Biology and chemistry laboratories need to push liquid out of one syringe at a set, steady rate for minutes or days. People do this by hand today, or tie up a large multi-channel machine. They need a small benchtop syringe pump that infuses only and that one person can carry and load.

The user enters syringe bore, rate and volume at the pump itself. A computer may also run it over USB or a chained RS-485 line, and a footswitch may start it. These plug in at the back. Syringes come from many makers and have a flange at the rear of the barrel. They leak and get spilled, and the pump is wiped with detergent or 70% ethanol. A run that stalls must stop and sound an alarm.

We expect to sell 1,500 a year. It is a mid-priced instrument: cost matters, but after steady flow and long life.

| Need | Target or limit |
|---|---|
| Syringes | 0.5 µl to 60 ml; barrels 6 to 33 mm across; 60 ml bore 26.7 mm |
| Push on the plunger | at least 120 N |
| Powered stroke | at least 110 mm |
| Top rate, 60 ml syringe | at least 80 ml/min |
| Smallest volume step, 60 ml syringe | at most 0.05 µl |
| Power cut | no back-flow |
| Change of syringe | within 30 s, no tools |
| Force at any hand control | at most 20 N |
| 50 ml spilled on top | none gets inside |
| Supply | 100 to 240 V mains; at most 30 V where liquid can reach |
| Width x depth, without syringe | 250 x 200 mm |
| Height, open for loading | 210 mm |
| Mass, without syringe | 3 kg |

# The design

**What the 60 ml syringe asks for**

The largest syringe sets the drive. A 26.7 mm bore has an area of 560 mm², so 60 ml takes 107 mm of travel and 80 ml/min takes 143 mm/min. I design for 133 N and 159 mm/min, which leaves about a tenth over the brief. The volume step of 0.05 µl means plunger steps below 0.09 µm. The smallest syringes need a seat that still holds a 6 mm barrel.

**An open drive on a dry case**

The screw could run inside the case, with an arm coming up through a slot. That slot would be over 110 mm long, directly under a leaking syringe. I put the drive on top of a closed case instead, where it can be wiped. The syringe overhangs to the right: the 60 ml tip ends 91 mm beyond the case, so a leaking fitting drips on the bench.

A motor in line with the screw is simplest, but too long. Stroke 110, pusher 24, stop 10, syringe holder 35, bearing wall 9.5 and motor with encoder 54 make 242.5 mm. A coupling of about 20 mm takes that past the 250 mm limit. So the motor hangs under the deck, 64 mm below the screw, and a toothed belt joins them.

**Fine steps and enough force from one screw**

The screw is 7.94 mm across with 24 threads an inch, a lead of 1.058 mm. A 0.9 degree motor at 16 microsteps makes 6,400 steps a turn. Driven one to one, a step would be 0.165 µm, or 0.093 µl, which is too coarse. Pulleys of 15 and 36 teeth give 2.4 to 1, so a step is 0.069 µm, or 0.039 µl. Top speed then needs 360 rpm from the motor.

The plunger's axis lies 28 mm above the screw, so the push tries to tip the pusher. Two 10 mm ground stainless rods, 40 mm apart, carry it in bronze bushes 24 mm long. With friction of 0.1 and an effective bush length of 16 mm, the screw must push 1.37 times the plunger force: 182 N for 133 N. The tipping moment of 3.9 N m, shared by two rods, bends them at no more than about 20 MPa.

Screw torque is 182 N x 3.55 mm x (0.048 + 0.15) = 128 N mm, or 53 N mm at the motor. The driver allows 110 N mm at most, or about 275 N on the plunger and 375 N on the screw's bearing. The controller sets a lower limit to suit the bore.

The lead angle is 2.7 degrees. Its tangent, 0.048, is well below the thread's friction, so the screw holds without power. A coarse or ball screw would need a brake.

**Getting the pusher to the next syringe**

Running the motor over 110 mm at 143 mm/min takes 46 s, already past the 30 s limit. The pusher must come free by hand. A brass half nut sits in a pocket in the pusher, and two springs press it into the screw with 11 N. Two buttons push it back 3 mm against 15 N, and the screw's crests then clear its hole by 0.9 mm. The screw runs through that hole, so the nut can't fall out.

The thread is a buttress. Its square flank drives, so thrust doesn't wedge the nut open, and its 45 degree flank leads the nut in.

A split collar on the rear rod sets the end of travel. A thumb screw pinches it, so no tool is needed.

**Holding barrels from 6 to 33 mm**

A V seat with 30 degree flanks keeps the barrel's axis over the screw. The flange bears on the holder's inner face, which takes the thrust. A screwed-down clamp on an M8 post holds the barrel, and a spring lifts it as the knob is undone.

One clamp must cover a wide range of heights. Its leg meets the holder when the jaw is down on a 20 mm barrel. For anything smaller the clamp is turned over, and its flat face reaches a 6 mm barrel with 1.3 mm to spare. To turn it, the post must come out. A slot in the clamp's side would let it off sooner, but turned over, the slot opens the other way. The clamp would then have to pass over the holder's cheek, only 3 mm short of the post's last thread, which saves two turns at most. A plain bar would avoid the turning, but the post would then need 29 mm of travel with 5 mm of thread still engaged, more than the 31 mm of block under it allows.

**Where the thrust goes**

The plunger pushes the barrel's flange into the holder, and the screw pushes the other way into a 626 ball bearing. The bearing sits against a ledge in the left block, so the circlip carries no thrust. The rods and a 3 mm aluminium plate under the deck tie the two blocks together. The plate also carries the motor, on slots that give 3 mm of travel for belt tension.

**Keeping liquid and mains out**

Deck and case meet in seams. A stainless spill dam covers them, and sealant fills the two corners at the ridge. Its folded front edge keeps liquid off the slope with the screen, and its rear skirt drops outside the back wall. Silicone seals it round the bolt holes and the belt's slot, both of which lie under the blocks.

A bought adapter feeds 24 V to the case. The model still names a desk-top one; it must become one that plugs straight into the wall. A built-in supply would save the adapter, but it would put mains under the wet deck. A desk-top adapter would bring mains to a box on the bench, which drips can reach.

**Making 1,500 a year**

Cast or moulded housings would spread their tools over few pumps. Sheet is cut by laser and bent with stock tools: 1.5 mm stainless for the cover, where spills and ethanol land, and 2 mm painted aluminium for the base. The bends use an inner radius equal to the sheet thickness, except the 15 mm rolled nose. The 30 degree slope takes a 5 inch touchscreen.

Blocks, pusher, clamp and collar are milled from 6061 and anodised black, with inside corners that suit a cutter. Lead screw, buttons, post and insert are turned. Motor, belt, pulleys, bearing, screen, switch, jack and adapter are bought.

**Building it up**

1. Fit feet, control board, jack and switch in the base.
2. Fit screen and lamp in the cover, and bed the dam on it.
3. Press the bushes into the pusher; add half nut, springs and buttons.
4. Fit bearing, screw, circlip and rods in the left block. Hold the nut open and slide the pusher on.
5. Add the collar and the holder, then tighten the rods' set screws from below.
6. Bolt the drive through dam and deck to the plate. Add pulleys, motor and belt, then the end cover.
7. Plug in the leads and close the case with the side screws. Clamp and post go on last.

**Check against the brief**

| Target | Verdict |
|---|---|
| Barrels 6 to 33 mm | met, with the clamp turned over below 20 mm |
| Push 120 N | to be tested at the lowered current limit; by calculation 133 N takes 53 of the driver's 110 N mm |
| Stroke 110 mm | met: 123 mm |
| 80 ml/min | 89 ml/min by gearing, at 360 rpm; the motor's torque at that speed, on 24 V and the lowered current, has to be worked out |
| Step 0.05 µl | 0.039 µl by calculation; to be tested under friction |
| No back-flow | met by calculation: a tangent of 0.048 against friction of about 0.1 even when greased |
| Change in 30 s | missed when the change crosses 20 mm: the post must come right out; otherwise to be tested. How the clamp can come off and turn over with the post still well in its thread has to be worked out; the knob still needs many turns, so that change has to be timed too |
| Hand force 20 N | missed at the release with the line under pressure, if the power is off or no change has been called up; otherwise to be tested, with 15 N of spring force once the controller has unloaded the thread. The collar's 16 mm thumb screw takes 0.3 N m, or 19 N at each of two fingers |
| Spill | to be tested, above all at the slope's side seams, which the dam doesn't cover, at the end cover and bearing, which have no seal above the belt's slot, and at the rear switch and sockets, over which the skirt drips. Seals and a drip guard there have to be designed first |
| Supply | met in the case, at 24 V; missed on the bench until a wall adapter replaces the desk-top one |
| 250 x 200 mm | met: 226 x 172 mm |
| Height 210 mm | met: 176 mm clamped, 186 mm at the post's last thread |
| Mass 3 kg | met: 2.66 kg estimated |
| Stall alarm | missed as drawn: the encoder can show a stall, but the control board needs a sounder; then to be tested |
| USB, RS-485 and footswitch at the back | sockets provided; to be tested |
| Wiping with detergent or ethanol | to be tested |
| Cost | not costed |
| Steady flow, long life | not shown: flow ripple has to be measured, and wear of half nut, bushes and belt worked out |
| Entry at the pump | touchscreen provided; to be tested |

At the release, 182 N on the thread and on the pocket's wall would add about 55 N of friction. So after a stall, or when the user calls up a change on the screen, the controller runs the motor back until the thread is unloaded. The springs' 15 N leaves 5 N for friction, so at most 17 N may stay on the thread; how far to run back has to be tested. Without power the controller can't do this, and the release misses: the user must then relieve the line first, which can spray. It also misses, at about 70 N with 133 N on the plunger and more above that, if the user presses the buttons under pressure without calling up a change. Both misses stay open: the screw needs a means of turning it back by hand.

Other points remain open:

- There is no force sensor. A blocked line shows only when the motor stalls. At the driver's full current that would be at up to 0.49 MPa in a 60 ml syringe and far more in a small bore. So the controller lowers the current limit to suit the bore entered, for 60 ml too, to keep a stall below the collar's grip and what barrel and fittings can bear; each setting has to be tested. In the smallest bores the drive's own drag may outweigh what the syringe can bear. If no setting is low enough there, a force sensor must stop the motor.
- There is no limit switch. The collar grips with about 250 N, while a drive stalled at full current would push it with nearly 300 N.
- The collar stops the pusher 1 mm before a 60 ml piston bottoms, which leaves about 0.6 ml.
- Closing the half nut may draw the pusher back by up to 1 mm, an estimate still to be tested. The line must be primed before a dose.

The model that follows doesn't have the changed clamp, the wall adapter, the sounder, the seals and drip guard, or the means of turning the screw by hand. The clamp holds up the pump's release for your 30 s limit; the others, and the tests of the two motor controls, hold it up for safety.

design.py (build123d, millimetres) builds the pieces and their assembly, and ends with product, the parts list, where each made piece names the folder of its shop programs. Its other words: bodies: what moves as one, the first standing still; joins: how the copies of a body hold; joints: a tree, each at 0 in the pose drawn; after: joints that move first; holds_by: the pair that keeps a setting, or hand, or load; loose: taken away before the rest moves; flexible: thin and springy; stops: copies that meet at the end of a range; couples: gears, screws, belts and cables; followers: pushed along until they touch; springs: their two ends; order: each copy with the way it comes from, and how far; show: about six seconds of the product at work; comes_out: pulls right out; along: threaded on before the wire is fixed; prop: only held or worked on; pushed: stays until it is moved on; in_place: wound, tied or threaded where it sits; yearly: how many are made in a year; spec: the ratings, loads, sizes and flows of such a product; aside: pushed off its place meanwhile; harnesses: wires and cables with their ends, holds and runs, cut to length. Part 1 of 2:

FILE: design.py
"""Single-syringe infusion pump: a belt-driven lead screw and half nut on a wedge-shaped sheet-metal case."""
from math import asin, ceil, cos, pi, radians, sin, tan

from build123d import *


# Case: y = 0 where the slope meets the deck; "down" is measured from there along the slope
WIDTH, REAR, DECK, FLOOR = 226, 64, 87, 4
SLOPE, NOSE_R = 30, 15
COVER_T, BASE_T = 1.5, 2  # each is bent at a radius of its thickness
INSIDE = WIDTH / 2 - BASE_T  # the side walls' inner faces
REAR_HALF, COVER_HALF, WALL_TOP = INSIDE - 0.1, INSIDE - 0.35, DECK - 0.3  # play for the bends and the base's coat
DECK_END, TAIL, FLOOR_START = 61.5, -82, -80
SLOPE_RUN = (DECK - FLOOR) / sin(radians(SLOPE))
FLANGE_H, FLANGE_START, FLANGE_END, MITRE = 23, 1, 105, 6.5
RELIEF = 1.5  # a notch in the slope where each flange ends
DECK_SCREWS = [(16, 12), (55, 12)]  # y, depth
SLOPE_SCREWS = [(13, 10), (99, 17)]  # down, depth
TAB_SCREW, TAB_H, TAB_END = (30, 20), 16, 22
CLINCH_D, SIDE_HOLE, SIDE_SINK = 4.2, 2.9, 5.6
FEET = [(x, y) for x in (-92, 92) for y in (-66, 44)]

# Front panel
SCREEN = (-3, 55.5)  # x, down
BEZEL, WINDOW, FILM = (143, 88, 6), (111, 66, 2), 0.25
GLASS, CUTOUT = (121, 76), (122, 77)  # a 5 inch display
SCREEN_POSTS = [(x, y) for x in (-67, 67) for y in (-32, 32)]
LAMP, LAMP_D = (97, 12), 4.5

# Electrics
POST_H, PCB_T = 8, 1.6
BOARD, BOARD_AT = 80, (8, 21.5)
BOARD_HOLES = [(x, y) for x in (-35, 35) for y in (-35, 31)]
PORTS = {"USB": (-22, 5.5, 13, 12), "RS485 in": (-5.5, 3.5, 12.5, 8), "RS485 out": (10, 3.5, 12.5, 8), "Footswitch": (24, 3, 9, 9)}  # x and height on the board, opening
JACK_AT, JACK_D, JACK_L = (84, 52), 8, 13  # 5.5 x 2.1, for 24 V from a desk-top adapter (100 to 240 V, 50 W): no mains under the wet deck
SWITCH_AT, SWITCH_CUT, SWITCH_TABS = (56, 56), (13.2, 19.4), (-4, 4)
MOUNT_H, FLOOR_TIE, TIE_Y, TIES = 3.5, (72, 4), 34, {"Encoder": -20, "Motor": -2, "Screen": 16, "Lamp": 66}  # x of each lead's tie under the drive plate

# Inside the bought rocker switch: depths from the rocker's pivot
ROCK, ROCKER_BACK, PIVOT_D, PIVOT_L, BOSS_D, BOSS_L = 18, 2, 2, 11.8, 4.6, 8
BLADE, BLADE_TILT, FULCRUM, WELL = (4.8, 10.8, 0.5), 12, 9.5, (5, 11, 11)  # the blade tips so far each way
TOGGLE_D, TOGGLE_WIRE, TOGGLE_L, TOGGLE_FREE, TOGGLE_RATE = 3, 0.4, 6.5, 10.3, 1.65  # the spring: 6.3 N at rest, 6.8 N at dead centre
PLUNGER_L, PLUNGER_NOSE = 3.5, 1
PLUNGER_AT = (FULCRUM * cos(radians(BLADE_TILT)) - BLADE[2] - PLUNGER_NOSE) / cos(radians(ROCK / 2 + BLADE_TILT))  # the centre of its nose
TOGGLE_SEAT = PLUNGER_AT - PLUNGER_L - TOGGLE_L

# Drive: its pieces measure y as the case does, and z from the top of the spill dam
DAM_T, DAM_HALF, HEM, HEM_GAP, SKIRT = 0.8, WIDTH / 2 - 0.5, 4, 0.2, 7
BED = DECK + DAM_T
FRONT, BACK, EDGE_R, BREAK = 1, 63.5, 1.2, 0.6
LEFT, LEFT_L, LEFT_H = -81, 32, 43  # the bearing block's inner face, length and height
RIGHT, RIGHT_L, RIGHT_H = 76, 35, 33  # the holder's
RODS, ROD_Z, ROD_D, ROD_PLAY, ROD_IN = (12, 52), 20.5, 10, 0.08, 8  # pressing the bushes in takes 0.03 of the play
ROD_L = RIGHT - LEFT + 2 * ROD_IN
SET_IN, LEFT_BOLT, RIGHT_BOLT, BOLTS, BOLT_TAP, BOLT_HOLE = 4, -15.5, 10.5, (10.5, 56), 10.5, 4.5
BOLT_PLACES = [(x, y) for x in (LEFT + LEFT_BOLT, RIGHT + RIGHT_BOLT) for y in BOLTS]
SCREW_Y, SCREW_Z, SCREW_D, LEAD = 34, 16.5, 7.94, 25.4 / 24  # 5/16 in, 24 turns an inch
GROOVE, ROOT_D, CREST = 0.5, 6.2, 0.2  # a buttress thread: the square flank drives, the 45 degree flank leads the half nut in
BEARING_D, BEARING_W, BEARING_BACK, BEARING_IN = 19, 6, 15, 2  # bearing 626
BEARING_SEAT, BEARING_GRIP, CLIP_D, CLIP_T = BEARING_D + 0.01, 0.003, 20, 1  # seats H7 and j5, circlip DIN 472 19 x 1
JOURNAL, DRIVE_END, TAIL_L, BARE, SCREW_PASS = 6, 24, 8, 6, 9  # only the bare journal passes under the syringe's flange
SCREW_X, TAIL_END = LEFT - BEARING_IN, BARE + TAIL_L
SCREW_L = RIGHT - BARE - SCREW_X
LAND, RUN_OUT, RUN_OUT_D, FLAT, FLAT_L, UNDERCUT_D = 3, 2.5, 6, 0.5, 8, 5.7
THREAD_TAPER = 1.5  # each end of the thread is chamfered to below its root
THREAD_AT = LAND + 0.6  # the middle of the groove's floor where it starts
TAIL_BUSH, SLIDE_BUSH, TAIL_GRIP, SLIDE_GRIP = 9, 12, 0.03, 0.05  # outsides, and their interference
ROOM_W, ROOM_H, ROOM_L, ROOM_R = 32, 33, 22.5, 5.5  # the pulley's room in the bearing block, open to the left
LID_W, LID_H, LID_T, LID_PLAY, LID_TAP = 52, 38, 2, 0.2, 5.5  # the end cover that shuts it
LID_SCREWS = [(SCREW_Y + s * 20.5, 24) for s in (-1, 1)]
BELT_X, BELT_W, BELT_SLOT, HUB_SCREW = -96, 6, (-105.2, -91, 28), 7.5  # a key reaches the pulley's set screw through the slot
SPACER_D, SPACER_L = 9, SCREW_X - BEARING_W - BELT_X - 4.5
TEETH, CENTRES = (15, 36), 64  # 2 mm pitch, belt of 90 teeth
RATIO = TEETH[1] / TEETH[0]
PLATE_T, PLATE_X, PLATE_Y = 3, (-103, 96), (3.5, 61.5)
MOTOR_X, MOTOR_Z, NECK, PAD, TENSION = -87, BED + SCREW_Z - CENTRES, 26, (42, 46), 3
MOTOR_HOLES = [(a, b) for a in (-15.5, 15.5) for b in (-15.5, 15.5)]  # NEMA 17

# Pusher and quick release
PUSHER_X, PUSHER_L = 8, 24  # its pushing face, and its length
PUSHER_FRONT, PUSHER_LOW, PUSHER_TOP, RIDGE = 2, 3, 53.5, (37, 55.5)
BUTTONS, BUTTON_D, BUTTON_H, STEM_D, STEM_TIP = (ROD_Z - 9, ROD_Z + 9), 12, 4, 4, 5
NUT_W, NUT_Y, NUT_Z, NUT_BEVEL, NUT_CLEAR, RELEASE = 13.9, (20, 40.5), (4, 34), 3.2, 11, 3
STEM_L = NUT_Y[0] - PUSHER_FRONT + RELEASE
POCKET_W, POCKET_R, POCKET_Y, POCKET_TOP = 14, 4.2, (NUT_Y[0] - 1, NUT_Y[1] + RELEASE + 1), NUT_Z[1] + 0.5
NUT_GROOVE, NUT_BORE, NUT_ROOT, NUT_CREST = 0.65, 6.24, 8, 0.06  # its narrow crests find the screw's groove
NUT_HOLE_Y = SCREW_Y - (NUT_CLEAR - NUT_BORE) / 2
NUT_THREAD_AT = (SCREW_X + THREAD_AT + LEAD / 2 - PUSHER_X + PUSHER_L / 2) % LEAD - 9 * LEAD
SPRING_D, SPRING_WIRE, SPRINGS, SPRING_SEAT, SPRING_BORE = 4.5, 0.5, (7.5, 30.5), 11.5, 5  # one under the screw, one over it
SPRING_L, SPRING_FREE, SPRING_COILS = SPRING_SEAT + POCKET_Y[1] - NUT_Y[1], 23, 12  # together 11 N shut, 15 N open
COLLAR_D, COLLAR_L, COLLAR_STEP, COLLAR_LOW, PINCH_Z, SLIT = 15, 10, 4, 0.5, 11.5, 1  # its lugs reach down to the dam, which keeps it upright
FORWARD, BACKWARD = RIGHT - COLLAR_L - PUSHER_X, LEFT + PUSHER_L - PUSHER_X

# Syringe seat and clamp
AXIS_Y, AXIS_Z, BARREL_D, VEE, SEAT_BACK, SEAT_BREAK = SCREW_Y, 44.5, 33, 30, 31, 0.2
APEX = AXIS_Z - BARREL_D / 2 / cos(radians(VEE))
REBATE = (6, 24, 17, 3.2)  # at the holder's outer end: length, from y, above z, and its corner
POST_X, POST_Y, POST_D, POST_PITCH, POST_HOLE = 21, 56.5, 8, 1.25, 8.1
POST_Z, POST_L, POST_THREADS = 14.5, 64, (27, 14)  # its lower end, its length, and the threads below and above its plain shank
INSERT_D, INSERT_L, INSERT_TOP, INSERT_RIM = 10.5, 14, 24.5, (11.5, 2)  # the post's brass nut
CLAMP_L, CLAMP_Y, CLAMP_T, LEG_Y, LEG_H = 26, (-24.5, 7), 6, -5.5, 16  # the jaw reaches over the barrel's middle
CHEEK_L, CHEEK_Y, CHEEK_H = POST_X - CLAMP_L / 2 - 0.2, POST_Y + LEG_Y, 52  # backs the syringe's flange and keeps the clamp square
CLAMP_Z, LIFT = AXIS_Z + BARREL_D / 2 + CLAMP_T, 5
DROP = CLAMP_Z - CLAMP_T - LEG_H - SEAT_BACK  # with no syringe, until the leg meets the holder
LIFTER_D, LIFTER_WIRE, LIFTER_L, LIFTER_FREE, LIFTER_COILS = 9.8, 0.6, SEAT_BACK + DROP - INSERT_TOP, 29.5, 5  # the clamp's spring
LOCK_D, LOCK_H = 16, 4
KNOB_D, KNOB_H, KNOB_NECK, KNOB_CONE, FLUTES, FLUTE_D, FLUTE_AT, KNOB_TAP = 14, 17, (12, 4), 3, 12, 4, 8.5, 10

# Syringe, 60 ml, with its flange against the holder's inner face
BORE, BARREL_L, FLANGE_T, FLANGE_RIM, NOZZLE, TIP_L = 26.7, 124, 3, 2, 5, 14
LUER_DEEP, LUER_IN, HUB_L = 5.8, 3.6, 5.6  # the lock collar, how far a hub goes into it, and the hub's neck
SYRINGE_X = RIGHT - FLANGE_T

MIN, MID, MAX = Align.MIN, Align.CENTER, Align.MAX
UP, DOWN = (MID, MID, MIN), (MID, MID, MAX)
deck = Plane((0, 0, DECK))
slope = Plane(deck.origin, x_dir=(1, 0, 0), z_dir=(0, -sin(radians(SLOPE)), cos(radians(SLOPE))))
screen = slope.shift_origin(slope.from_local_coords((SCREEN[0], -SCREEN[1], 0)))
rear = Plane((0, REAR, 0), x_dir=(1, 0, 0), z_dir=(0, -1, 0))  # x and z of the case, looking inward
switch_at = rear.location * Pos(*SWITCH_AT)
boss = Plane(switch_at * Rot(X=ROCK / 2))  # z along the rocker's plunger, switched off


def on_slope(down, depth=0):
    """y and z of a point on, or under, the slope."""
    return tuple(slope.from_local_coords((0, -down, -depth)))[1:]


COVER_SCREWS = [(y, DECK - depth) for y, depth in DECK_SCREWS] + [on_slope(*p) for p in SLOPE_SCREWS]
BOARD_POSTS = [(BOARD_AT[0] + x, BOARD_AT[1] + y) for x, y in BOARD_HOLES]
SHELF = FLOOR + POST_H + PCB_T  # the top of the board


def span(x0, x1, y0, y1, radius=0, mode=Mode.ADD):
    """A rectangle between two corners, in the open sketch."""
    with Locations(((x0 + x1) / 2, (y0 + y1) / 2)):
        size = abs(x1 - x0), abs(y1 - y0)
        RectangleRounded(*size, radius, mode=mode) if radius else Rectangle(*size, mode=mode)


def strip(points, radius, t):
    """The section of bent sheet: its outer face runs through the points, and it turns left."""
    with BuildSketch() as section:
        with BuildLine():
            FilletPolyline(*points, radius=radius)
            offset(amount=t, side=Side.LEFT)
        make_face()
    return section.sketch


def rounded(corners):
    """A polygon of (u, v, radius)."""
    with BuildSketch() as shape:
        Polygon(*[c[:2] for c in corners], align=None)
        for u, v, radius in corners:
            if radius:
                fillet(shape.vertices().sort_by_distance((u, v, 0))[0], radius)
    return shape.sketch


def turned(*profile):
    """A round body about z, from its (radius, z) outline."""
    with BuildPart() as body:
        with BuildSketch(Plane.XZ):
            Polygon(*profile, align=None)
        revolve(axis=Axis.Z)
    return body.part


def drilled(d, depth, tap=0, tap_depth=0):
    """A blind hole below z = 0, with the drill's point and its thread."""
    thread = [(tap / 2, 0), (tap / 2, -tap_depth), (d / 2, -tap_depth)] if tap else [(d / 2, 0)]
    return turned((0, 0), *thread, (d / 2, -depth), (0, -depth - d / 2 / tan(radians(59))))


def helical_groove(root, crest, width, land, start, end):
    """A right-hand buttress groove about z between two diameters, turn by turn; its floor has that width, and it leaves that land on the crest."""
    way, foot, top = (1 if crest > root else -1), width / 2, LEAD - land - width / 2
    section = [(crest / 2 + way * r, way * z) for r, z in ((foot - top, foot), (0.02, top + 0.02), (0.2, top + 0.02), (0.2, -foot))]
    with BuildPart() as turn:
        with BuildSketch(Plane.XZ):
            Polygon((root / 2, -way * foot), (root / 2, way * foot), *section, align=None)
        sweep(path=Edge.make_helix(LEAD, LEAD, root / 2), is_frenet=True)
    return [Pos(Z=start + k * LEAD) * turn.part for k in range(ceil((end - start) / LEAD) + 1)]


def facing(at, normal):
    return Plane(at, z_dir=normal).location


# ---------------------------------------------------------------- case

def flange(end, screws):
    """A side flange of the cover: along its face from the ridge, and in from that face."""
    top = 2 * COVER_T
    with BuildSketch() as outline:
        add(rounded([(FLANGE_START, top, 0), (end, top, 0), (end, FLANGE_H, 4), (FLANGE_START + MITRE, FLANGE_H, 4)]))
        with Locations(*screws):
            Circle(CLINCH_D / 2, mode=Mode.SUBTRACT)
    return outline.sketch


def deck_holes():
    """The belt and the blocks' screws pass through deck and dam."""
    with BuildSketch() as holes:
        with Locations(*BOLT_PLACES):
            Circle(BOLT_HOLE / 2)
        span(*BELT_SLOT[:2], SCREW_Y - BELT_SLOT[2] / 2, SCREW_Y + BELT_SLOT[2] / 2, 3)
    return holes.sketch


def slope_holes():
    """Screen, standoffs, lamp, and a relief where each flange ends."""
    with BuildSketch() as holes:
        with Locations((SCREEN[0], -SCREEN[1])):
            RectangleRounded(*CUTOUT, 1)
            with Locations(*SCREEN_POSTS):
                Circle(CLINCH_D / 2)
        with Locations((LAMP[0], -LAMP[1])):
            Circle(LAMP_D / 2)
        with Locations(*[(s * (COVER_HALF - 2 * COVER_T), -FLANGE_END - RELIEF / 2) for s in (-1, 1)]):
            Rectangle(RELIEF, RELIEF)
    return holes.sketch


def cover_flanges(end, screws, way):
    """A flange and its bend at each side of one face of the cover."""
    t = COVER_T
    with BuildPart() as flanges:
        with BuildSketch(Plane.XZ.offset(-way * FLANGE_START)):
            add(elbow(COVER_HALF - 2 * t, -2 * t, 0, t))
        extrude(amount=-way * (end - FLANGE_START))
        with BuildSketch(Plane((COVER_HALF - t / 2, 0, 0), x_dir=(0, way, 0), z_dir=(-way, 0, 0))):
            add(flange(end, screws))
        extrude(amount=t / 2, both=True)
        mirror(about=Plane.YZ)
    return flanges.part


def make_cover():
    t, flat = COVER_T, COVER_HALF - 2 * COVER_T
    with BuildPart() as cover:
        with BuildSketch(Plane.YZ):
            add(strip([(DECK_END, DECK), (0, DECK), on_slope(FLANGE_END + RELIEF)], 2 * t, t))
        extrude(amount=flat, both=True)
        with BuildSketch(Plane.YZ):
            add(strip([on_slope(FLANGE_END + RELIEF), on_slope(SLOPE_RUN), (TAIL, FLOOR)], NOSE_R, t))
        extrude(amount=COVER_HALF, both=True)
        add(deck * cover_flanges(DECK_END, DECK_SCREWS, 1))
        add(slope * cover_flanges(FLANGE_END, SLOPE_SCREWS, -1))
        with BuildSketch(slope):
            add(slope_holes())
        with BuildSketch(deck):
            add(deck_holes())
        extrude(amount=-t, mode=Mode.SUBTRACT)
    return cover.part


def side_wall():
    """In y and z, from the end of its bend, with a notch where that bend stops"""
    with BuildSketch() as wall:
        add(rounded([(REAR, FLOOR, 0), (REAR, WALL_TOP, 2), ((WALL_TOP - DECK) / tan(radians(SLOPE)), WALL_TOP, 2 * COVER_T), (*on_slope(SLOPE_RUN), NOSE_R)]))
        span(TAIL, REAR, FLOOR, FLOOR + 2 * BASE_T, mode=Mode.SUBTRACT)
        span(TAIL, FLOOR_START, FLOOR, FLOOR + 3 * BASE_T, mode=Mode.SUBTRACT)
    return wall.sketch


def rear_wall():
    """In x and z, from the end of its bend, with reliefs for its two tabs"""
    with BuildSketch() as wall:
        span(0, REAR_HALF, FLOOR + 2 * BASE_T, WALL_TOP)
        span(REAR_HALF - 2 * BASE_T, INSIDE, FLOOR, TAB_SCREW[1] + TAB_H / 2, mode=Mode.SUBTRACT)
        span(INSIDE - 3 * BASE_T, INSIDE, TAB_SCREW[1] + TAB_H / 2, TAB_SCREW[1] + TAB_H / 2 + BASE_T, mode=Mode.SUBTRACT)
        mirror(about=Plane.YZ)
        for x, z, wide, high in PORTS.values():
            with Locations((BOARD_AT[0] + x, SHELF + z + 0.01)):
                RectangleRounded(wide, high, 1 if wide > high else high / 2 - 0.01, mode=Mode.SUBTRACT)
        with Locations(SWITCH_AT):
            Rectangle(*SWITCH_CUT, mode=Mode.SUBTRACT)
        with Locations(JACK_AT):
            Circle(JACK_D / 2 + 0.15, mode=Mode.SUBTRACT)
    return wall.sketch


def rear_tab():
    """In y and z; it ties the rear wall to a side wall."""
    low, high = TAB_SCREW[1] - TAB_H / 2, TAB_SCREW[1] + TAB_H / 2
    with BuildSketch() as tab:
        add(rounded([(TAB_END, low, 3), (REAR - 2 * BASE_T, low, 0), (REAR - 2 * BASE_T, high, 0), (TAB_END, high, 3)]))
        with Locations(TAB_SCREW):
            Circle(CLINCH_D / 2, mode=Mode.SUBTRACT)
    return tab.sketch


def floor():
    with BuildSketch() as sheet:
        span(0, INSIDE - BASE_T, FLOOR_START, REAR - 3 * BASE_T)
        span(0, REAR_HALF - 2 * BASE_T, FLOOR_START, REAR - 2 * BASE_T)
        mirror(about=Plane.YZ)
        with Locations(*FEET, *BOARD_POSTS):
            Circle(CLINCH_D / 2, mode=Mode.SUBTRACT)
    return sheet.sketch


def elbow(u, v, quarter, t):
    """The section of a square bend about (u, v), in that quarter of the circle."""
    with BuildSketch() as bend:
        Circle(2 * t)
        Circle(t, mode=Mode.SUBTRACT)
        Rectangle(2 * t, 2 * t, rotation=90 * quarter, align=MIN, mode=Mode.INTERSECT)
    return Pos(u, v) * bend.sketch


def make_base():
    t = BASE_T
    with BuildPart() as base:
        with BuildSketch(Plane.YZ.offset(INSIDE)):
            add(side_wall())
        with BuildSketch(Plane.YZ.offset(REAR_HALF - t)):
            add(rear_tab())
        extrude(amount=t)
        with BuildSketch(Plane.XZ.offset(-FLOOR_START)):
            add(elbow(INSIDE - t, FLOOR + 2 * t, 3, t))
        extrude(amount=FLOOR_START - REAR + 3 * t)
        with BuildSketch(Plane.XY.offset(TAB_SCREW[1])):
            add(elbow(REAR_HALF - 2 * t, REAR - 2 * t, 0, t))
        extrude(amount=TAB_H / 2, both=True)
        with Locations(*[facing((WIDTH / 2, y, z), (1, 0, 0)) for y, z in (*COVER_SCREWS, TAB_SCREW)]):
            CounterSinkHole(SIDE_HOLE / 2, SIDE_SINK / 2, t, 90)
        mirror(about=Plane.YZ)
        with BuildSketch(Plane.XY.offset(FLOOR)):
            add(floor())
        with BuildSketch(rear):
            add(rear_wall())
        extrude(amount=t)
        with BuildSketch(Plane.YZ):
            add(elbow(REAR - 2 * t, FLOOR + 2 * t, 3, t))
        extrude(amount=REAR_HALF - 2 * t, both=True)
    return base.part


def make_bezel():
    with BuildPart() as bezel:
        with BuildSketch():
            RectangleRounded(*BEZEL)
            RectangleRounded(*WINDOW, mode=Mode.SUBTRACT)
        extrude(amount=FILM)
    return bezel.part


def dam_floor():
    with BuildSketch() as sheet:
        span(-DAM_HALF, DAM_HALF, FRONT + 2 * DAM_T, REAR)
        add(deck_holes(), mode=Mode.SUBTRACT)
    return sheet.sketch


def make_spill_dam():
    """It roofs the deck's seams: a hem keeps spills off the screen, and a skirt sheds them outside the rear wall."""
    t = DAM_T
    with BuildPart() as dam:
        with BuildSketch():
            add(dam_floor())
        extrude(amount=t)
        with BuildSketch(Plane.YZ.offset(LEFT + HEM_GAP)):
            add([elbow(FRONT + 2 * t, 2 * t, quarter, t) for quarter in (1, 2)])
            span(FRONT + 2 * t, FRONT + 2 * t + HEM, 3 * t, 4 * t)
        extrude(amount=RIGHT - LEFT - 2 * HEM_GAP)
        with BuildSketch(Plane.YZ):
            add(elbow(REAR, -t, 0, t))
            span(REAR + t, REAR + 2 * t, -t, -SKIRT)
        extrude(amount=DAM_HALF, both=True)
    return dam.part


def plate_top():
    with BuildSketch() as top:
        span(*PLATE_X, *PLATE_Y, 3)
        span(PLATE_X[0], MOTOR_X + PLATE_T, SCREW_Y - NECK / 2, SCREW_Y + NECK / 2, mode=Mode.SUBTRACT)
        for s in (-1, 1):
            span(PLATE_X[0], MOTOR_X + 2 * PLATE_T, SCREW_Y + s * NECK / 2, SCREW_Y + s * (NECK / 2 + PLATE_T), mode=Mode.SUBTRACT)
        with Locations(*BOLT_PLACES):
            Circle(BOLT_HOLE / 2, mode=Mode.SUBTRACT)
    return top.sketch


def motor_pad():
    """About the motor's axis, up to the bend; the slots let the belt be tensioned."""
    with BuildSketch() as pad:
        RectangleRounded(*PAD, 3)
        span(-NECK / 2, NECK / 2, 0, DECK - COVER_T - 2 * PLATE_T - MOTOR_Z)
        SlotCenterToCenter(TENSION, 22.5, rotation=90, mode=Mode.SUBTRACT)
        with Locations(*MOTOR_HOLES):
            SlotCenterToCenter(TENSION, 3.4, rotation=90, mode=Mode.SUBTRACT)
    return pad.sketch


def make_drive_plate():
    """Ties both blocks together under the deck, and carries the motor"""
    t = PLATE_T
    with BuildPart() as plate:
        with BuildSketch():
            add(plate_top())
        with BuildSketch(Plane.YZ.offset(MOTOR_X)):
            with Locations((SCREW_Y, MOTOR_Z - DECK + COVER_T)):
                add(motor_pad())
        extrude(amount=-t)
        with BuildSketch(Plane.XZ.offset(-SCREW_Y)):
            add(elbow(MOTOR_X + t, -2 * t, 1, t))
        extrude(amount=NECK / 2, both=True)
    return plate.part


# ---------------------------------------------------------------- drive

def block_outline():
    return rounded([(y, z, EDGE_R) for y, z in ((FRONT, 0), (BACK, 0), (BACK, LEFT_H), (FRONT, LEFT_H))])


def holder_outline():
    rise = tan(radians(VEE))
    return rounded([(FRONT, 0, EDGE_R), (BACK, 0, EDGE_R), (BACK, CHEEK_H, EDGE_R), (CHEEK_Y, CHEEK_H, EDGE_R), (CHEEK_Y, APEX + (CHEEK_Y - AXIS_Y) * rise, 5.5),
                    (AXIS_Y, APEX, 5.5), (AXIS_Y - (RIGHT_H - APEX) / rise, RIGHT_H, EDGE_R), (FRONT, RIGHT_H, EDGE_R)])


def pusher_outline():
    return rounded([(PUSHER_FRONT, PUSHER_LOW, EDGE_R), (BACK, PUSHER_LOW, EDGE_R), (BACK, PUSHER_TOP, 2), (RIDGE[0] + 4, PUSHER_TOP, 5.5),
                    (*RIDGE, EDGE_R), (PUSHER_FRONT, PUSHER_TOP, EDGE_R)])


def end_block(outline, length, bolt_x, inner_break=BREAK):
    """What both end blocks share: the inner face at x = 0, the seats in which the rods bottom, their set screws, two screws from below."""
    way = 1 if length > 0 else -1
    with BuildPart() as block:
        with BuildSketch(Plane.YZ):
            add(outline)
        extrude(amount=length)
        for x, size in ((0, inner_break), (length, BREAK)):
            chamfer(block.edges().filter_by_position(Axis.X, x - 0.01, x + 0.01), size)
        with Locations(*[facing((0, y, ROD_Z), (-way, 0, 0)) for y in RODS]):
            Hole(ROD_D / 2, ROD_IN)
        with Locations(*[facing((way * SET_IN, y, 0), (0, 0, -1)) for y in RODS]):
            Hole(2, ROD_Z)
        with Locations(*[facing((bolt_x, y, 0), (0, 0, -1)) for y in BOLTS]):
            add(drilled(3.3, BOLT_TAP + 2, 4, BOLT_TAP), mode=Mode.SUBTRACT)
    return block.part


def arch(wide, high, radius, low=0):
    """In y and z, about the lead screw."""
    left, right = SCREW_Y - wide / 2, SCREW_Y + wide / 2
    return rounded([(left, low, 0), (right, low, 0), (right, high, radius), (left, high, radius)])


def make_bearing_block():
    with BuildPart() as block:
        add(end_block(block_outline(), -LEFT_L, LEFT_BOLT))
        for wide, high, deep in ((LID_W, LID_H, LID_T), (ROOM_W, ROOM_H, ROOM_L)):
            with BuildSketch(Plane.YZ.offset(-LEFT_L)):
                add(arch(wide, high, ROOM_R))
            extrude(amount=deep, mode=Mode.SUBTRACT)
        with Locations(facing((0, SCREW_Y, SCREW_Z), (1, 0, 0))):
            CounterBoreHole(BEARING_BACK / 2, BEARING_SEAT / 2, BEARING_IN + BEARING_W, LEFT_L)
        with Locations(facing((-BEARING_IN, SCREW_Y, SCREW_Z), (1, 0, 0))):
            Cylinder(CLIP_D / 2, CLIP_T + 0.1, align=UP, mode=Mode.SUBTRACT)
        with Locations(*[facing((LID_T - LEFT_L, y, z), (-1, 0, 0)) for y, z in LID_SCREWS]):
            add(drilled(2.05, LID_TAP + 1.5, 2.5, LID_TAP), mode=Mode.SUBTRACT)
    return block.part


def lid_outline():
    return arch(LID_W - 2 * LID_PLAY, LID_H - LID_PLAY, ROOM_R, LID_PLAY)


def make_end_cover():
    """Flush in the bearing block's left face; with it off, belt and pulley come out that way"""
    with BuildPart() as lid:
        with BuildSketch():
            add(lid_outline())
        extrude(amount=LID_T)
        with Locations(*[facing((y, z, 0), (0, 0, -1)) for y, z in LID_SCREWS]):
            CounterSinkHole(SIDE_HOLE / 2, SIDE_SINK / 2, LID_T, 90)
    return lid.part


def make_holder_block():
    with BuildPart() as block:
        add(end_block(holder_outline(), RIGHT_L, RIGHT_BOLT, SEAT_BREAK))
        with Locations((CHEEK_L, AXIS_Y, SEAT_BACK)):
            Box(RIGHT_L, BACK, CHEEK_H, align=MIN, mode=Mode.SUBTRACT)
        with BuildSketch(Plane.YZ.offset(RIGHT_L)):
            span(REBATE[1], 2 * BACK, REBATE[2], 2 * RIGHT_H, REBATE[3])
        extrude(amount=-REBATE[0], mode=Mode.SUBTRACT)
        with Locations(facing((0, SCREW_Y, SCREW_Z), (-1, 0, 0))):
            Hole(TAIL_BUSH / 2, TAIL_L + 1)
        with Locations(facing((POST_X, POST_Y, 0), (0, 0, -1))):
            CounterBoreHole(INSERT_D / 2, INSERT_RIM[0] / 2 + 0.1, INSERT_TOP - INSERT_L + INSERT_RIM[1], SEAT_BACK)
    return block.part


def make_pusher():
    """The origin lies in its middle."""
    with BuildPart() as pusher:
        with BuildSketch(Plane.YZ):
            add(pusher_outline())
        extrude(amount=PUSHER_L / 2, both=True)
        chamfer(pusher.faces().filter_by(Axis.X).edges(), BREAK)
        with BuildSketch(Plane.YZ):
            with Locations(*[(y, ROD_Z) for y in RODS]):
                Circle(SLIDE_BUSH / 2)
            with Locations((SCREW_Y, SCREW_Z)):
                Circle(SCREW_PASS / 2)
        extrude(amount=PUSHER_L, both=True, mode=Mode.SUBTRACT)
        with BuildSketch():
            span(-POCKET_W / 2, POCKET_W / 2, *POCKET_Y, POCKET_R)
        extrude(amount=POCKET_TOP, mode=Mode.SUBTRACT)
        with Locations(*[facing((0, PUSHER_FRONT, z), (0, -1, 0)) for z in BUTTONS]):
            Hole(STEM_D / 2, NUT_Y[0])
    return pusher.part


def make_half_nut():
    """Its hole lies ahead of the screw, so the teeth are crescents that meet it at their middles; pushed back, they let it go"""
    groove = [Pos(0, SCREW_Y, SCREW_Z) * RIGHTWARD * turn for turn in helical_groove(NUT_ROOT, NUT_BORE, NUT_GROOVE, NUT_CREST, NUT_THREAD_AT, NUT_W / 2)]
    with BuildPart() as nut:
        with BuildSketch(Plane.XY.offset(NUT_Z[0])):
            span(-NUT_W / 2, NUT_W / 2, *NUT_Y)
        extrude(amount=NUT_Z[1] - NUT_Z[0])
        chamfer(nut.edges().filter_by(Axis.Z), NUT_BEVEL)
        with BuildSketch(Plane.YZ):
            with Locations((NUT_HOLE_Y, SCREW_Z)):
                Circle(NUT_CLEAR / 2)
        extrude(amount=NUT_W, both=True, mode=Mode.SUBTRACT)
        add(groove, mode=Mode.SUBTRACT)
        with Locations(*[facing((0, NUT_Y[0], z), (0, -1, 0)) for z in BUTTONS]):
            add(drilled(2.5, STEM_TIP + 1.6, 3, STEM_TIP + 0.8), mode=Mode.SUBTRACT)
        with Locations(*[facing((0, NUT_Y[1], z), (0, 1, 0)) for z in SPRINGS]):
            Hole(SPRING_BORE / 2, SPRING_SEAT)
    return nut.part


def button_profile():
    """From the thread's tip to the head's face; z = 0 at the shoulder."""
    stem, head, face = (STEM_D - 0.2) / 2, BUTTON_D / 2, -STEM_L - BUTTON_H
    return [(1.1, STEM_TIP), (1.5, STEM_TIP - 0.4), (1.5, 1.1), (1.15, 1.1), (1.15, 0), (stem, 0), (stem, -STEM_L),
            (head - 0.4, -STEM_L), (head, -STEM_L - 0.4), (head, face + 0.8), (head - 0.8, face)]


def make_release_button():
    """Two of them straddle the front rod, and push the half nut back together."""
    return turned((0, STEM_TIP), *button_profile(), (0, -STEM_L - BUTTON_H))


def make_nut_spring():
    """The room that its coils take; two of them hold the half nut in the thread"""
    return make_ring(SPRING_D - 2 * SPRING_WIRE, SPRING_D, SPRING_L)


def make_ring(bore, outside, length, edge=0):
    with BuildPart() as ring:
        Cylinder(outside / 2, length, align=UP)
        if edge:
            chamfer(ring.edges().filter_by(GeomType.CIRCLE), edge)
        Cylinder(bore / 2, length, align=UP, mode=Mode.SUBTRACT)
    return ring.part


def make_slide_bush():
    return make_ring(ROD_D, SLIDE_BUSH + SLIDE_GRIP, PUSHER_L, 0.3)


def make_screw_bush():
    return make_ring(JOURNAL, TAIL_BUSH + TAIL_GRIP, TAIL_L, 0.3)


def make_pulley_spacer():
    """It sets the pulley in line and backs the bearing's inner ring"""
    return make_ring(JOURNAL, SPACER_D, SPACER_L, 0.2)


def make_guide_rod():
    with BuildPart() as rod:
        Cylinder((ROD_D - ROD_PLAY) / 2, ROD_L, align=UP)
        chamfer(rod.edges().filter_by(GeomType.CIRCLE), 0.5)
    return rod.part


def screw_ends():
    """The outline of each journal, from its end inward: a slip fit for pulley and bush, j5 for the ball bearing."""
    seat, slip, r, end = (JOURNAL + BEARING_GRIP) / 2, (JOURNAL - 0.06) / 2, SCREW_D / 2, SCREW_L + TAIL_END
    return ([(slip - 0.4, -DRIVE_END), (slip, 0.4 - DRIVE_END), (slip, -BEARING_W - 1), (seat, -BEARING_W), (seat, 0), (r, 0)],
            [(slip - 0.4, end), (slip, end - 0.4), (slip, SCREW_L), (r, SCREW_L - THREAD_TAPER)])


def make_lead_screw():
    """z = 0 at the shoulder that bears on the ball bearing."""
    driven, tail = screw_ends()
    run_out = [(SCREW_D / 2, LAND), (RUN_OUT_D / 2, LAND), (RUN_OUT_D / 2, LAND + RUN_OUT), (SCREW_D / 2, LAND + RUN_OUT + THREAD_TAPER)]
    groove = helical_groove(ROOT_D, SCREW_D, GROOVE, CREST, THREAD_AT, SCREW_L)
    with BuildPart() as screw:
        add(turned((0, -DRIVE_END), *driven, *run_out, *tail[::-1], (0, SCREW_L + TAIL_END)))
        add(Pos(Z=-GROOVE) * make_ring(UNDERCUT_D, SCREW_D, GROOVE), mode=Mode.SUBTRACT)
        with Locations((JOURNAL / 2 - FLAT, 0, -DRIVE_END)):
            Box(JOURNAL, JOURNAL, FLAT_L, align=(MIN, MID, MIN), mode=Mode.SUBTRACT)
        add(groove, mode=Mode.SUBTRACT)
    return screw.part


def collar_outline():
    with BuildSketch() as outline:
        with Locations((0, ROD_Z)):
            Circle(COLLAR_D / 2)
        add(rounded([(-COLLAR_D / 2, COLLAR_LOW, 0.5), (COLLAR_D / 2, COLLAR_LOW, 0.5), (COLLAR_D / 2, ROD_Z, 0), (-COLLAR_D / 2, ROD_Z, 0)]))
    return outline.sketch


def make_stop_collar():
    """A thumb screw pinches it on the rear rod, where it stops the pusher; its step leaves room for the syringe's flange"""
    with BuildPart() as collar:
        with BuildSketch(Plane.YZ):
            add(collar_outline())
            with Locations((0, ROD_Z)):
                Circle(ROD_D / 2, mode=Mode.SUBTRACT)
            span(-SLIT / 2, SLIT / 2, 0, ROD_Z, mode=Mode.SUBTRACT)
        extrude(amount=COLLAR_L / 2, both=True)
        with Locations((COLLAR_L / 2, 0, ROD_Z)):
            Box(COLLAR_STEP, 2 * COLLAR_D, COLLAR_D, align=(MAX, MID, MIN), mode=Mode.SUBTRACT)
        with Locations(facing((0, COLLAR_D / 2, PINCH_Z), (0, 1, 0))):
            CounterBoreHole(2, BOLT_HOLE / 2, COLLAR_D / 2, COLLAR_D)
    return collar.part


def clamp_outline():
    with BuildSketch() as outline:
        span(-CLAMP_L / 2, CLAMP_L / 2, *CLAMP_Y, 2.5)
    return outline.sketch


def make_clamp():
    """The origin lies on the post, in the top face. Turned over, that face comes down on small barrels."""
    with BuildPart() as clamp:
        with BuildSketch():
            add(clamp_outline())
        extrude(amount=-CLAMP_T - LEG_H)
        chamfer(clamp.edges().group_by(Axis.Z)[-1], BREAK)
        with Locations((0, LEG_Y, -CLAMP_T)):
            Box(2 * CLAMP_L, CLAMP_L, LEG_H, align=(MID, MAX, MAX), mode=Mode.SUBTRACT)
        Hole(POST_HOLE / 2)
    return clamp.part


def make_clamp_post():
    """Threaded at both ends; the clamp rides on the plain shank between"""
    with BuildPart() as post:
        Cylinder(POST_D / 2, POST_L, align=UP)
        chamfer(post.edges().filter_by(GeomType.CIRCLE), 0.8)
    return post.part


def insert_profile():
    """From its top to the back of its rim."""
    r, rim, step = (INSERT_D + TAIL_GRIP) / 2, INSERT_RIM[0] / 2, INSERT_RIM[1] - INSERT_L
    return [(r - 0.2, 0), (r, -0.5), (r, step), (rim, step), (rim, -INSERT_L)]


def make_post_insert():
    """Pressed into the holder from below, so that the post's pull seats its rim"""
    return turned((POST_D / 2, 0), *insert_profile(), (POST_D / 2, -INSERT_L))


def make_clamp_spring():
    """The room that its coils take; it lifts the clamp as the knob is undone"""
    return make_ring(LIFTER_D - 2 * LIFTER_WIRE, LIFTER_D, LIFTER_L)


def make_lock_nut():
    return make_ring(POST_D, LOCK_D, LOCK_H, 1)


def make_knob():
    """Jammed against the lock nut and set in thread locker, it turns with the post as one thumb screw."""
    neck, r = KNOB_NECK[0] / 2, KNOB_D / 2
    with BuildPart() as knob:
        add(turned((0, 0), (neck, 0), (neck, KNOB_NECK[1]), (r, KNOB_NECK[1]), (r, KNOB_H - KNOB_CONE), (0, KNOB_H)))
        with Locations((0, 0, KNOB_NECK[1] - 0.5)), PolarLocations(FLUTE_AT, FLUTES):
            Cylinder(FLUTE_D / 2, KNOB_H, align=UP, mode=Mode.SUBTRACT)
        add(Rot(X=180) * drilled(6.8, KNOB_TAP + 2, POST_D, KNOB_TAP), mode=Mode.SUBTRACT)
    return knob.part


def make_control_board():
    """Controller, motor driver and rear sockets"""
    with BuildPart() as board:
        with BuildSketch():
            Rectangle(BOARD, BOARD)
            with Locations(*BOARD_HOLES):
                Circle(1.6, mode=Mode.SUBTRACT)
        extrude(amount=PCB_T)
    return board.part


# ---------------------------------------------------------------- bought units

def make_motor():
    """42 mm stepper with an encoder on its back and two sockets toward -y; the shaft points to +z."""
    with BuildPart() as motor:
        Box(42, 42, 40, align=DOWN)
        chamfer(motor.edges().filter_by(Axis.Z), 4)
        Cylinder(11, 2, align=UP)
        with Locations((0, 0, -40)):
            Cylinder(15, 14, align=DOWN)
        with Locations((0, -21, -35)):
            Box(16, 6, 6, align=(MID, MAX, MID))
        with Locations((0, -12, -48)):
            Box(12, 8, 6, align=(MID, MAX, MID))
        with Locations(*MOTOR_HOLES):
            Hole(1.5, 4.5)
        with Locations((0, 0, 2)):
            Hole(2.52, 23)
    return motor.part


def make_motor_shaft():
    with BuildPart() as shaft:
        Cylinder(2.5, 42)
        with Locations((2, 0, 6)):
            Box(1, 5, 15, align=(MIN, MID, MIN), mode=Mode.SUBTRACT)
    return shaft.part


def tip_radius(teeth):
    return teeth / pi - 0.25


def make_pulley(teeth, bore, hub):
    """Flanged, with z = 0 in the belt's middle and a set screw in its hub; its teeth and the belt's are left smooth"""
    r = tip_radius(teeth)
    with BuildPart() as pulley:
        add(turned((bore / 2, -4.5), (r + 1.2, -4.5), (r + 1.2, -3.5), (r, -3.5), (r, 3.5), (r + 1.2, 3.5), (r + 1.2, 4.5), (hub / 2, 4.5), (hub / 2, 10.5), (bore / 2, 10.5)))
        with Locations(facing((hub / 2, 0, HUB_SCREW), (1, 0, 0))):
            Hole(1.5, hub / 2)
    return pulley.part


def make_belt():
    """About the small pulley, with the large one toward -x."""
    small, large = map(tip_radius, TEETH)
    lean = asin((large - small) / CENTRES)
    with BuildPart() as belt:
        with BuildSketch():
            for more, mode in ((0.6, Mode.ADD), (0, Mode.SUBTRACT)):
                with BuildLine():
                    a, b = [(x + (r + more) * sin(lean), (r + more) * cos(lean)) for x, r in ((0, small), (-CENTRES, large))]
                    ThreePointArc(a, (small + more, 0), (a[0], -a[1]))
                    ThreePointArc(b, (-CENTRES - large - more, 0), (b[0], -b[1]))
                    Line(a, b)
                    Line((a[0], -a[1]), (b[0], -b[1]))
                make_face(mode=mode)
        extrude(amount=BELT_W / 2, both=True)
    return belt.part


def make_touchscreen():
    """Its glass lies flush with the slope; the socket faces inward."""
    with BuildPart() as unit:
        Box(*GLASS, POST_H, align=DOWN)
        with Locations((0, 0, -POST_H)):
            Box(142, 78, PCB_T, align=DOWN)
            with Locations(*SCREEN_POSTS):
                Hole(1.6)
        with Locations((-20, 28, -POST_H - PCB_T)):
            Box(12, 5, 6, align=DOWN)
    return unit.part


def make_run_lamp():
    r = LAMP_D / 2 - 0.03
    return turned((0, 1), (1.5, 0.9), (2.8, 0.5), (2.8, 0), (r, 0), (r, -COVER_T), (r + 0.4, -COVER_T), (r - 0.2, -5), (r - 0.2, -10), (0, -10))


def make_jack():
    """z = 0 on the wall's outside, +z outward."""
    return turned((0, 0), (1, 0), (1, -8), (2.85, -8), (2.85, 2), (5, 2), (5, 0), (JACK_D / 2, 0), (JACK_D / 2, -8), (3.25, -8), (3.25, -JACK_L), (0, -JACK_L))


def make_tie_mount():
    with BuildPart() as mount:
        Box(12.5, 12.5, 1, align=UP)
        Box(5, 7, MOUNT_H, align=UP)
        with Locations((0, 0, 1)):
            Box(5, 3.5, 1.5, align=UP, mode=Mode.SUBTRACT)
    return mount.part


def make_switch():
    """z = 0 on the wall's outside, +z inward. The rocker stops on the level and the sloping half of its pocket's floor.
    The lower tab runs on to the blade's fulcrum, the upper ends as the fixed contact; housing and tabs are one solid"""
    wide, high = SWITCH_CUT[0] - 0.4, SWITCH_CUT[1] - 0.4
    end, ridge = 8.6, ROCKER_BACK * tan(radians(ROCK / 2))
    contact = FULCRUM + (SWITCH_TABS[1] + 0.4) * tan(radians(BLADE_TILT))
    with BuildPart() as switch:
        Box(15, 21, 2, align=DOWN)
        Box(wide, high, 12, align=UP)
        with Locations((0, 0, BASE_T)):
            Box(6, high + 1.4, 2, align=UP)
        with BuildSketch(Plane.YZ):
            Polygon((-end, -2), (end, -2), (end, ROCKER_BACK), (ridge, ROCKER_BACK), (-end, ROCKER_BACK + (end + ridge) * tan(radians(ROCK))), align=None)
        extrude(amount=5.05, both=True, mode=Mode.SUBTRACT)
        Box(*WELL, align=UP, mode=Mode.SUBTRACT)
        Cylinder(PIVOT_D / 2 + 0.03, PIVOT_L + 0.2, rotation=(0, 90, 0), mode=Mode.SUBTRACT)
        with BuildSketch(Plane.YZ):
            Polygon((0, FULCRUM), (0.6, WELL[2]), (-0.6, WELL[2]), align=None)
        extrude(amount=BLADE[0] / 2, both=True)
        with Locations(*[(0, y, contact) for y in SWITCH_TABS]):
            Box(4.8, 0.8, 20 - contact, align=UP)
    return switch.part


def make_rocker():
    with BuildPart() as rocker:
        with BuildSketch(Plane.YZ):
            Polygon((-7.5, ROCKER_BACK), (-7.5, -5.5), (0, -3), (7.5, -3), (7.5, ROCKER_BACK), align=None)
        extrude(amount=5, both=True)
        Cylinder(PIVOT_D / 2, PIVOT_L, rotation=(0, 90, 0))
        with Locations(Rot(X=ROCK / 2)):
            Cylinder(BOSS_D / 2, BOSS_L, align=UP)
            with Locations((0, 0, TOGGLE_SEAT)):
                Cylinder(TOGGLE_D / 2 + 0.05, BOSS_L - TOGGLE_SEAT, align=UP, mode=Mode.SUBTRACT)
    return rocker.part


def make_switch_spring():
    """The room that its coils take in the rocker's boss; it presses the plunger on the blade"""
    return make_ring(TOGGLE_D - 2 * TOGGLE_WIRE, TOGGLE_D, TOGGLE_L)


def make_switch_plunger():
    """z = 0 at the centre of its greased nose, which climbs the blade and snaps over the fulcrum"""
    with BuildPart() as plunger:
        Cylinder(TOGGLE_D / 2, PLUNGER_L, align=DOWN)
        Sphere(PLUNGER_NOSE)
    return plunger.part


def make_contact_blade():
    """A see-saw about its origin: the plunger holds it on its rest, or on the fixed contact"""
    with BuildPart() as blade:
        Box(*BLADE, align=DOWN)
    return blade.part


def make_foot():
    return turned((3.5, 0), (7, 0), (8, FLOOR), (1.6, FLOOR), (1.6, FLOOR / 2), (3.5, FLOOR / 2))


def luer_male(z):
    """Lock collar and cone, inward from the collar's face at z; ISO 80369-7."""
    return [(4, z), (4, z - LUER_DEEP), (2.22, z - LUER_DEEP), (1.98, z + 2.2), (1, z + 2.2)]


def luer_hub(z, *profile):
    """A fitting with a female cone whose mouth is at z, and the two lugs that lock in a collar's thread; ISO 80369-7."""
    with BuildPart() as hub:
        add(turned((1, z + 7.5), (1.915, z + 7.5), (2.14, z), (3.3, z), (3.3, z + HUB_L), *profile))
        with BuildSketch(Plane.XY.offset(z)):
            Circle(7.78 / 2)
            Rectangle(8, 3, mode=Mode.INTERSECT)
            Circle(3, mode=Mode.SUBTRACT)
        extrude(amount=1.1)
    return hub.part


def make_barrel():
    """z = 0 at the back of its flange."""
    r, end = BARREL_D / 2, BARREL_L + NOZZLE
    with BuildPart() as barrel:
        add(turned((BORE / 2, 0), (r + FLANGE_RIM, 0), (r + FLANGE_RIM, FLANGE_T), (r, FLANGE_T), (r, BARREL_L - 1), (r - 1, BARREL_L), (5, BARREL_L + 1), (5, end),
                   *luer_male(end), (1, BARREL_L - 2), (BORE / 2, BARREL_L - 2)))
        with BuildSketch():
            RectangleRounded(43, 13, 4)
            Circle(r, mode=Mode.SUBTRACT)
        extrude(amount=FLANGE_T)
    return barrel.part


def make_plunger():
    """z = 0 at the thumb rest; a tick for each 5 ml."""
    r, length, step = BORE / 2 - 0.03, BARREL_L + 4, 5000 / (pi * BORE**2 / 4)
    with BuildPart() as plunger:
        add(turned((r - 1.2, 0), (15, 0), (15.5, 0.5), (15.5, FLANGE_T), (r, FLANGE_T), (r, length), (0, length), (0, length - 4), (r - 1.2, length - 4)))
        for k in range(1, 13):
            with BuildSketch(Plane.XY.offset(k * step)):
                Circle(BORE)
                Circle(r - 0.25, mode=Mode.SUBTRACT)
                span(-BORE, -4 if k % 5 == 1 else -10, -BORE, BORE, mode=Mode.INTERSECT)
        extrude(amount=0.5, mode=Mode.SUBTRACT)
    return plunger.part


def make_luer_tip():
    """It wedges on the syringe's cone; z = 0 at the face of the syringe's collar."""
    return luer_hub(-LUER_IN, (6, HUB_L - LUER_IN), (6, TIP_L - 0.8), (5.2, TIP_L), *luer_male(TIP_L))


def make_line_fitting():
    """It ends in a tube nipple; z = 0 at its mouth."""
    return luer_hub(0, (4.3, HUB_L), (4.3, 7), (3, 8.5), (1.8, 14), (1, 14))


# ---------------------------------------------------------------- standard parts

def make_screw(d, length, head=(), key=0):
    """head: its (radius, z) outline; key: the hexagon socket's width."""
    top = max([0, *(z for _, z in head)])
    with BuildPart() as screw:
        add(turned((0, -length), (0.39 * d, -length), (d / 2, 0.12 * d - length), *(head or [(d / 2, 0)]), (0, top)))
        with BuildSketch(Plane.XY.offset(top)):
            RegularPolygon(key / 2, 6, major_radius=False)
        extrude(amount=-0.4 * d, mode=Mode.SUBTRACT)
    return screw.part


def make_cap_screw(d, length):
    r, key = {3: (2.75, 2.5), 4: (3.5, 3)}[d]
    return make_screw(d, length, [(d / 2, 0), (r, 0), (r, 0.9 * d), (r - 0.1 * d, d)], key)


def make_button_screw(length):
    return make_screw(3, length, [(1.5, 0), (2.85, 0), (2.85, 0.3), (2.3, 1.1), (1.3, 1.65)], 2)


def make_clinch_nut(d):
    return turned((d / 2, -0.9), (CLINCH_D / 2, -0.9), (CLINCH_D / 2, 0), (3.15, 0), (3.15, 1.5), (d / 2, 1.5))


def make_jack_nut():
    with BuildPart() as nut:
        with BuildSketch():
            RegularPolygon(6.5, 6, major_radius=False)
            Circle(JACK_D / 2, mode=Mode.SUBTRACT)
        extrude(amount=4)
    return nut.part


def make_thumb_screw():
    """DIN 464 M4 x 16."""
    return turned((0, -16), (1.6, -16), (2, -15.6), (2, 0), (4, 0), (4, 6), (7.6, 6), (8, 6.4), (8, 9.1), (7.6, 9.5), (0, 9.5))

def make_circlip():
    """DIN 472 19 x 1, as it sits in its groove."""
    with BuildPart() as clip:
        with BuildSketch():
            Circle(CLIP_D / 2)
            with Locations((0.4, 0)):
                Circle(8.2, mode=Mode.SUBTRACT)
            span(0, CLIP_D, -3.5, 3.5, mode=Mode.SUBTRACT)
            with Locations((7, -3.6), (7, 3.6)):
                Circle(1.9)
                Circle(1, mode=Mode.SUBTRACT)
        extrude(amount=CLIP_T)
    return clip.part


def drive(x, y=0, z=0):
    return Vector(x, y, BED + z)


RIGHTWARD, LEFTWARD = Rot(Y=90), Rot(Y=90) * Rot(X=180)  # a piece's z along the screw, its x downward
MIDDLE, POST, COLLAR_X = PUSHER_X - PUSHER_L / 2, RIGHT + POST_X, RIGHT - COLLAR_L / 2
motor_at = Pos(MOTOR_X, SCREW_Y, MOTOR_Z) * LEFTWARD * Rot(Z=180)
PLATE_UNDER = DECK - COVER_T - PLATE_T
TIP_X = SYRINGE_X + BARREL_L + NOZZLE

if __name__ == "__main__":
    side_screw = make_screw(2.5, 6, [(1.25, -1.55), (2.8, 0)], 1.5)
    side_nut, clinch_nut, standoff = make_clinch_nut(2.5), make_clinch_nut(3), make_ring(3, CLINCH_D, POST_H)
    button_screw, block_screw, motor_screw = make_button_screw(8), make_cap_screw(4, 14), make_cap_screw(3, 8)
    rod_screw, set_screw, motor_washer = make_screw(4, 10, key=2), make_screw(3, 4, key=1.5), make_ring(3.2, 7, 0.5)
    foot, rod, bush, button, nut_spring, mount = make_foot(), make_guide_rod(), make_slide_bush(), make_release_button(), make_nut_spring(), make_tie_mount()
    sides = [(s, y, z) for s in (-1, 1) for y, z in (*COVER_SCREWS, TAB_SCREW)]
    assembly = Compound(children=[
        Location() * make_base(),  # Base-1
        Location() * make_cover(),  # Cover-1
        *[facing((s * WIDTH / 2, y, z), (s, 0, 0)) * side_screw for s, y, z in sides],  # Side screw
        *[facing((s * (REAR_HALF - BASE_T if (y, z) == TAB_SCREW else COVER_HALF - COVER_T), y, z), (-s, 0, 0)) * side_nut for s, y, z in sides],  # Side nut
        *[Pos(x, y) * foot for x, y in FEET],  # Foot
        *[facing((x, y, FLOOR / 2), (0, 0, -1)) * button_screw for x, y in FEET],  # Case screw
        *[Pos(x, y, FLOOR + BASE_T) * clinch_nut for x, y in FEET],  # Clinch nut
        *[Pos(x, y, FLOOR) * standoff for x, y in BOARD_POSTS],  # Standoff
        *[screen.location * Pos(x, y) * Rot(X=180) * standoff for x, y in SCREEN_POSTS],  # Standoff
        *[Pos(x, y, SHELF) * button_screw for x, y in BOARD_POSTS],  # Board screw
        *[screen.location * Pos(x, y, -POST_H - PCB_T) * Rot(X=180) * button_screw for x, y in SCREEN_POSTS],  # Board screw
        Pos(*BOARD_AT, SHELF - PCB_T) * make_control_board(),  # Control board-1
        rear.location * Pos(*JACK_AT) * Rot(X=180) * make_jack(),  # Power jack-1
        rear.location * Pos(*JACK_AT, BASE_T) * make_jack_nut(),  # Jack nut-1
        switch_at * make_switch(),  # Power switch-1
        switch_at * make_rocker(),  # Rocker-1
        boss.location * Pos(Z=TOGGLE_SEAT) * make_switch_spring(),  # Switch spring-1
        boss.location * Pos(Z=PLUNGER_AT) * make_switch_plunger(),  # Switch plunger-1
        switch_at * Pos(Z=FULCRUM) * Rot(X=-BLADE_TILT) * make_contact_blade(),  # Contact blade-1
        Pos(*FLOOR_TIE, FLOOR + BASE_T) * mount,  # Tie mount-1
        *[Pos(x, TIE_Y, PLATE_UNDER) * Rot(X=180) * mount for x in TIES.values()],  # Tie mount
        screen.location * make_touchscreen(),  # Touchscreen-1
        screen.location * make_bezel(),  # Bezel-1
        slope.location * Pos(LAMP[0], -LAMP[1]) * make_run_lamp(),  # Run lamp-1
        Pos(Z=DECK) * make_spill_dam(),  # Spill dam-1
        Pos(Z=DECK - COVER_T) * make_drive_plate(),  # Drive plate-1
        Pos(drive(LEFT)) * make_bearing_block(),  # Bearing block-1
        Pos(drive(LEFT - LEFT_L)) * Plane.YZ.location * make_end_cover(),  # End cover-1
        *[facing(drive(LEFT - LEFT_L, y, z), (-1, 0, 0)) * side_screw for y, z in LID_SCREWS],  # Side screw
        Pos(drive(RIGHT)) * make_holder_block(),  # Holder block-1
        *[facing((x, y, PLATE_UNDER), (0, 0, -1)) * block_screw for x, y in BOLT_PLACES],  # Block screw
        *[Pos(drive(LEFT - ROD_IN, y, ROD_Z)) * RIGHTWARD * rod for y in RODS],  # Guide rod
        *[facing(drive(x, y, ROD_Z - (ROD_D - ROD_PLAY) / 2 - 10), (0, 0, -1)) * rod_screw for x in (LEFT - SET_IN, RIGHT + SET_IN) for y in RODS],  # Rod screw
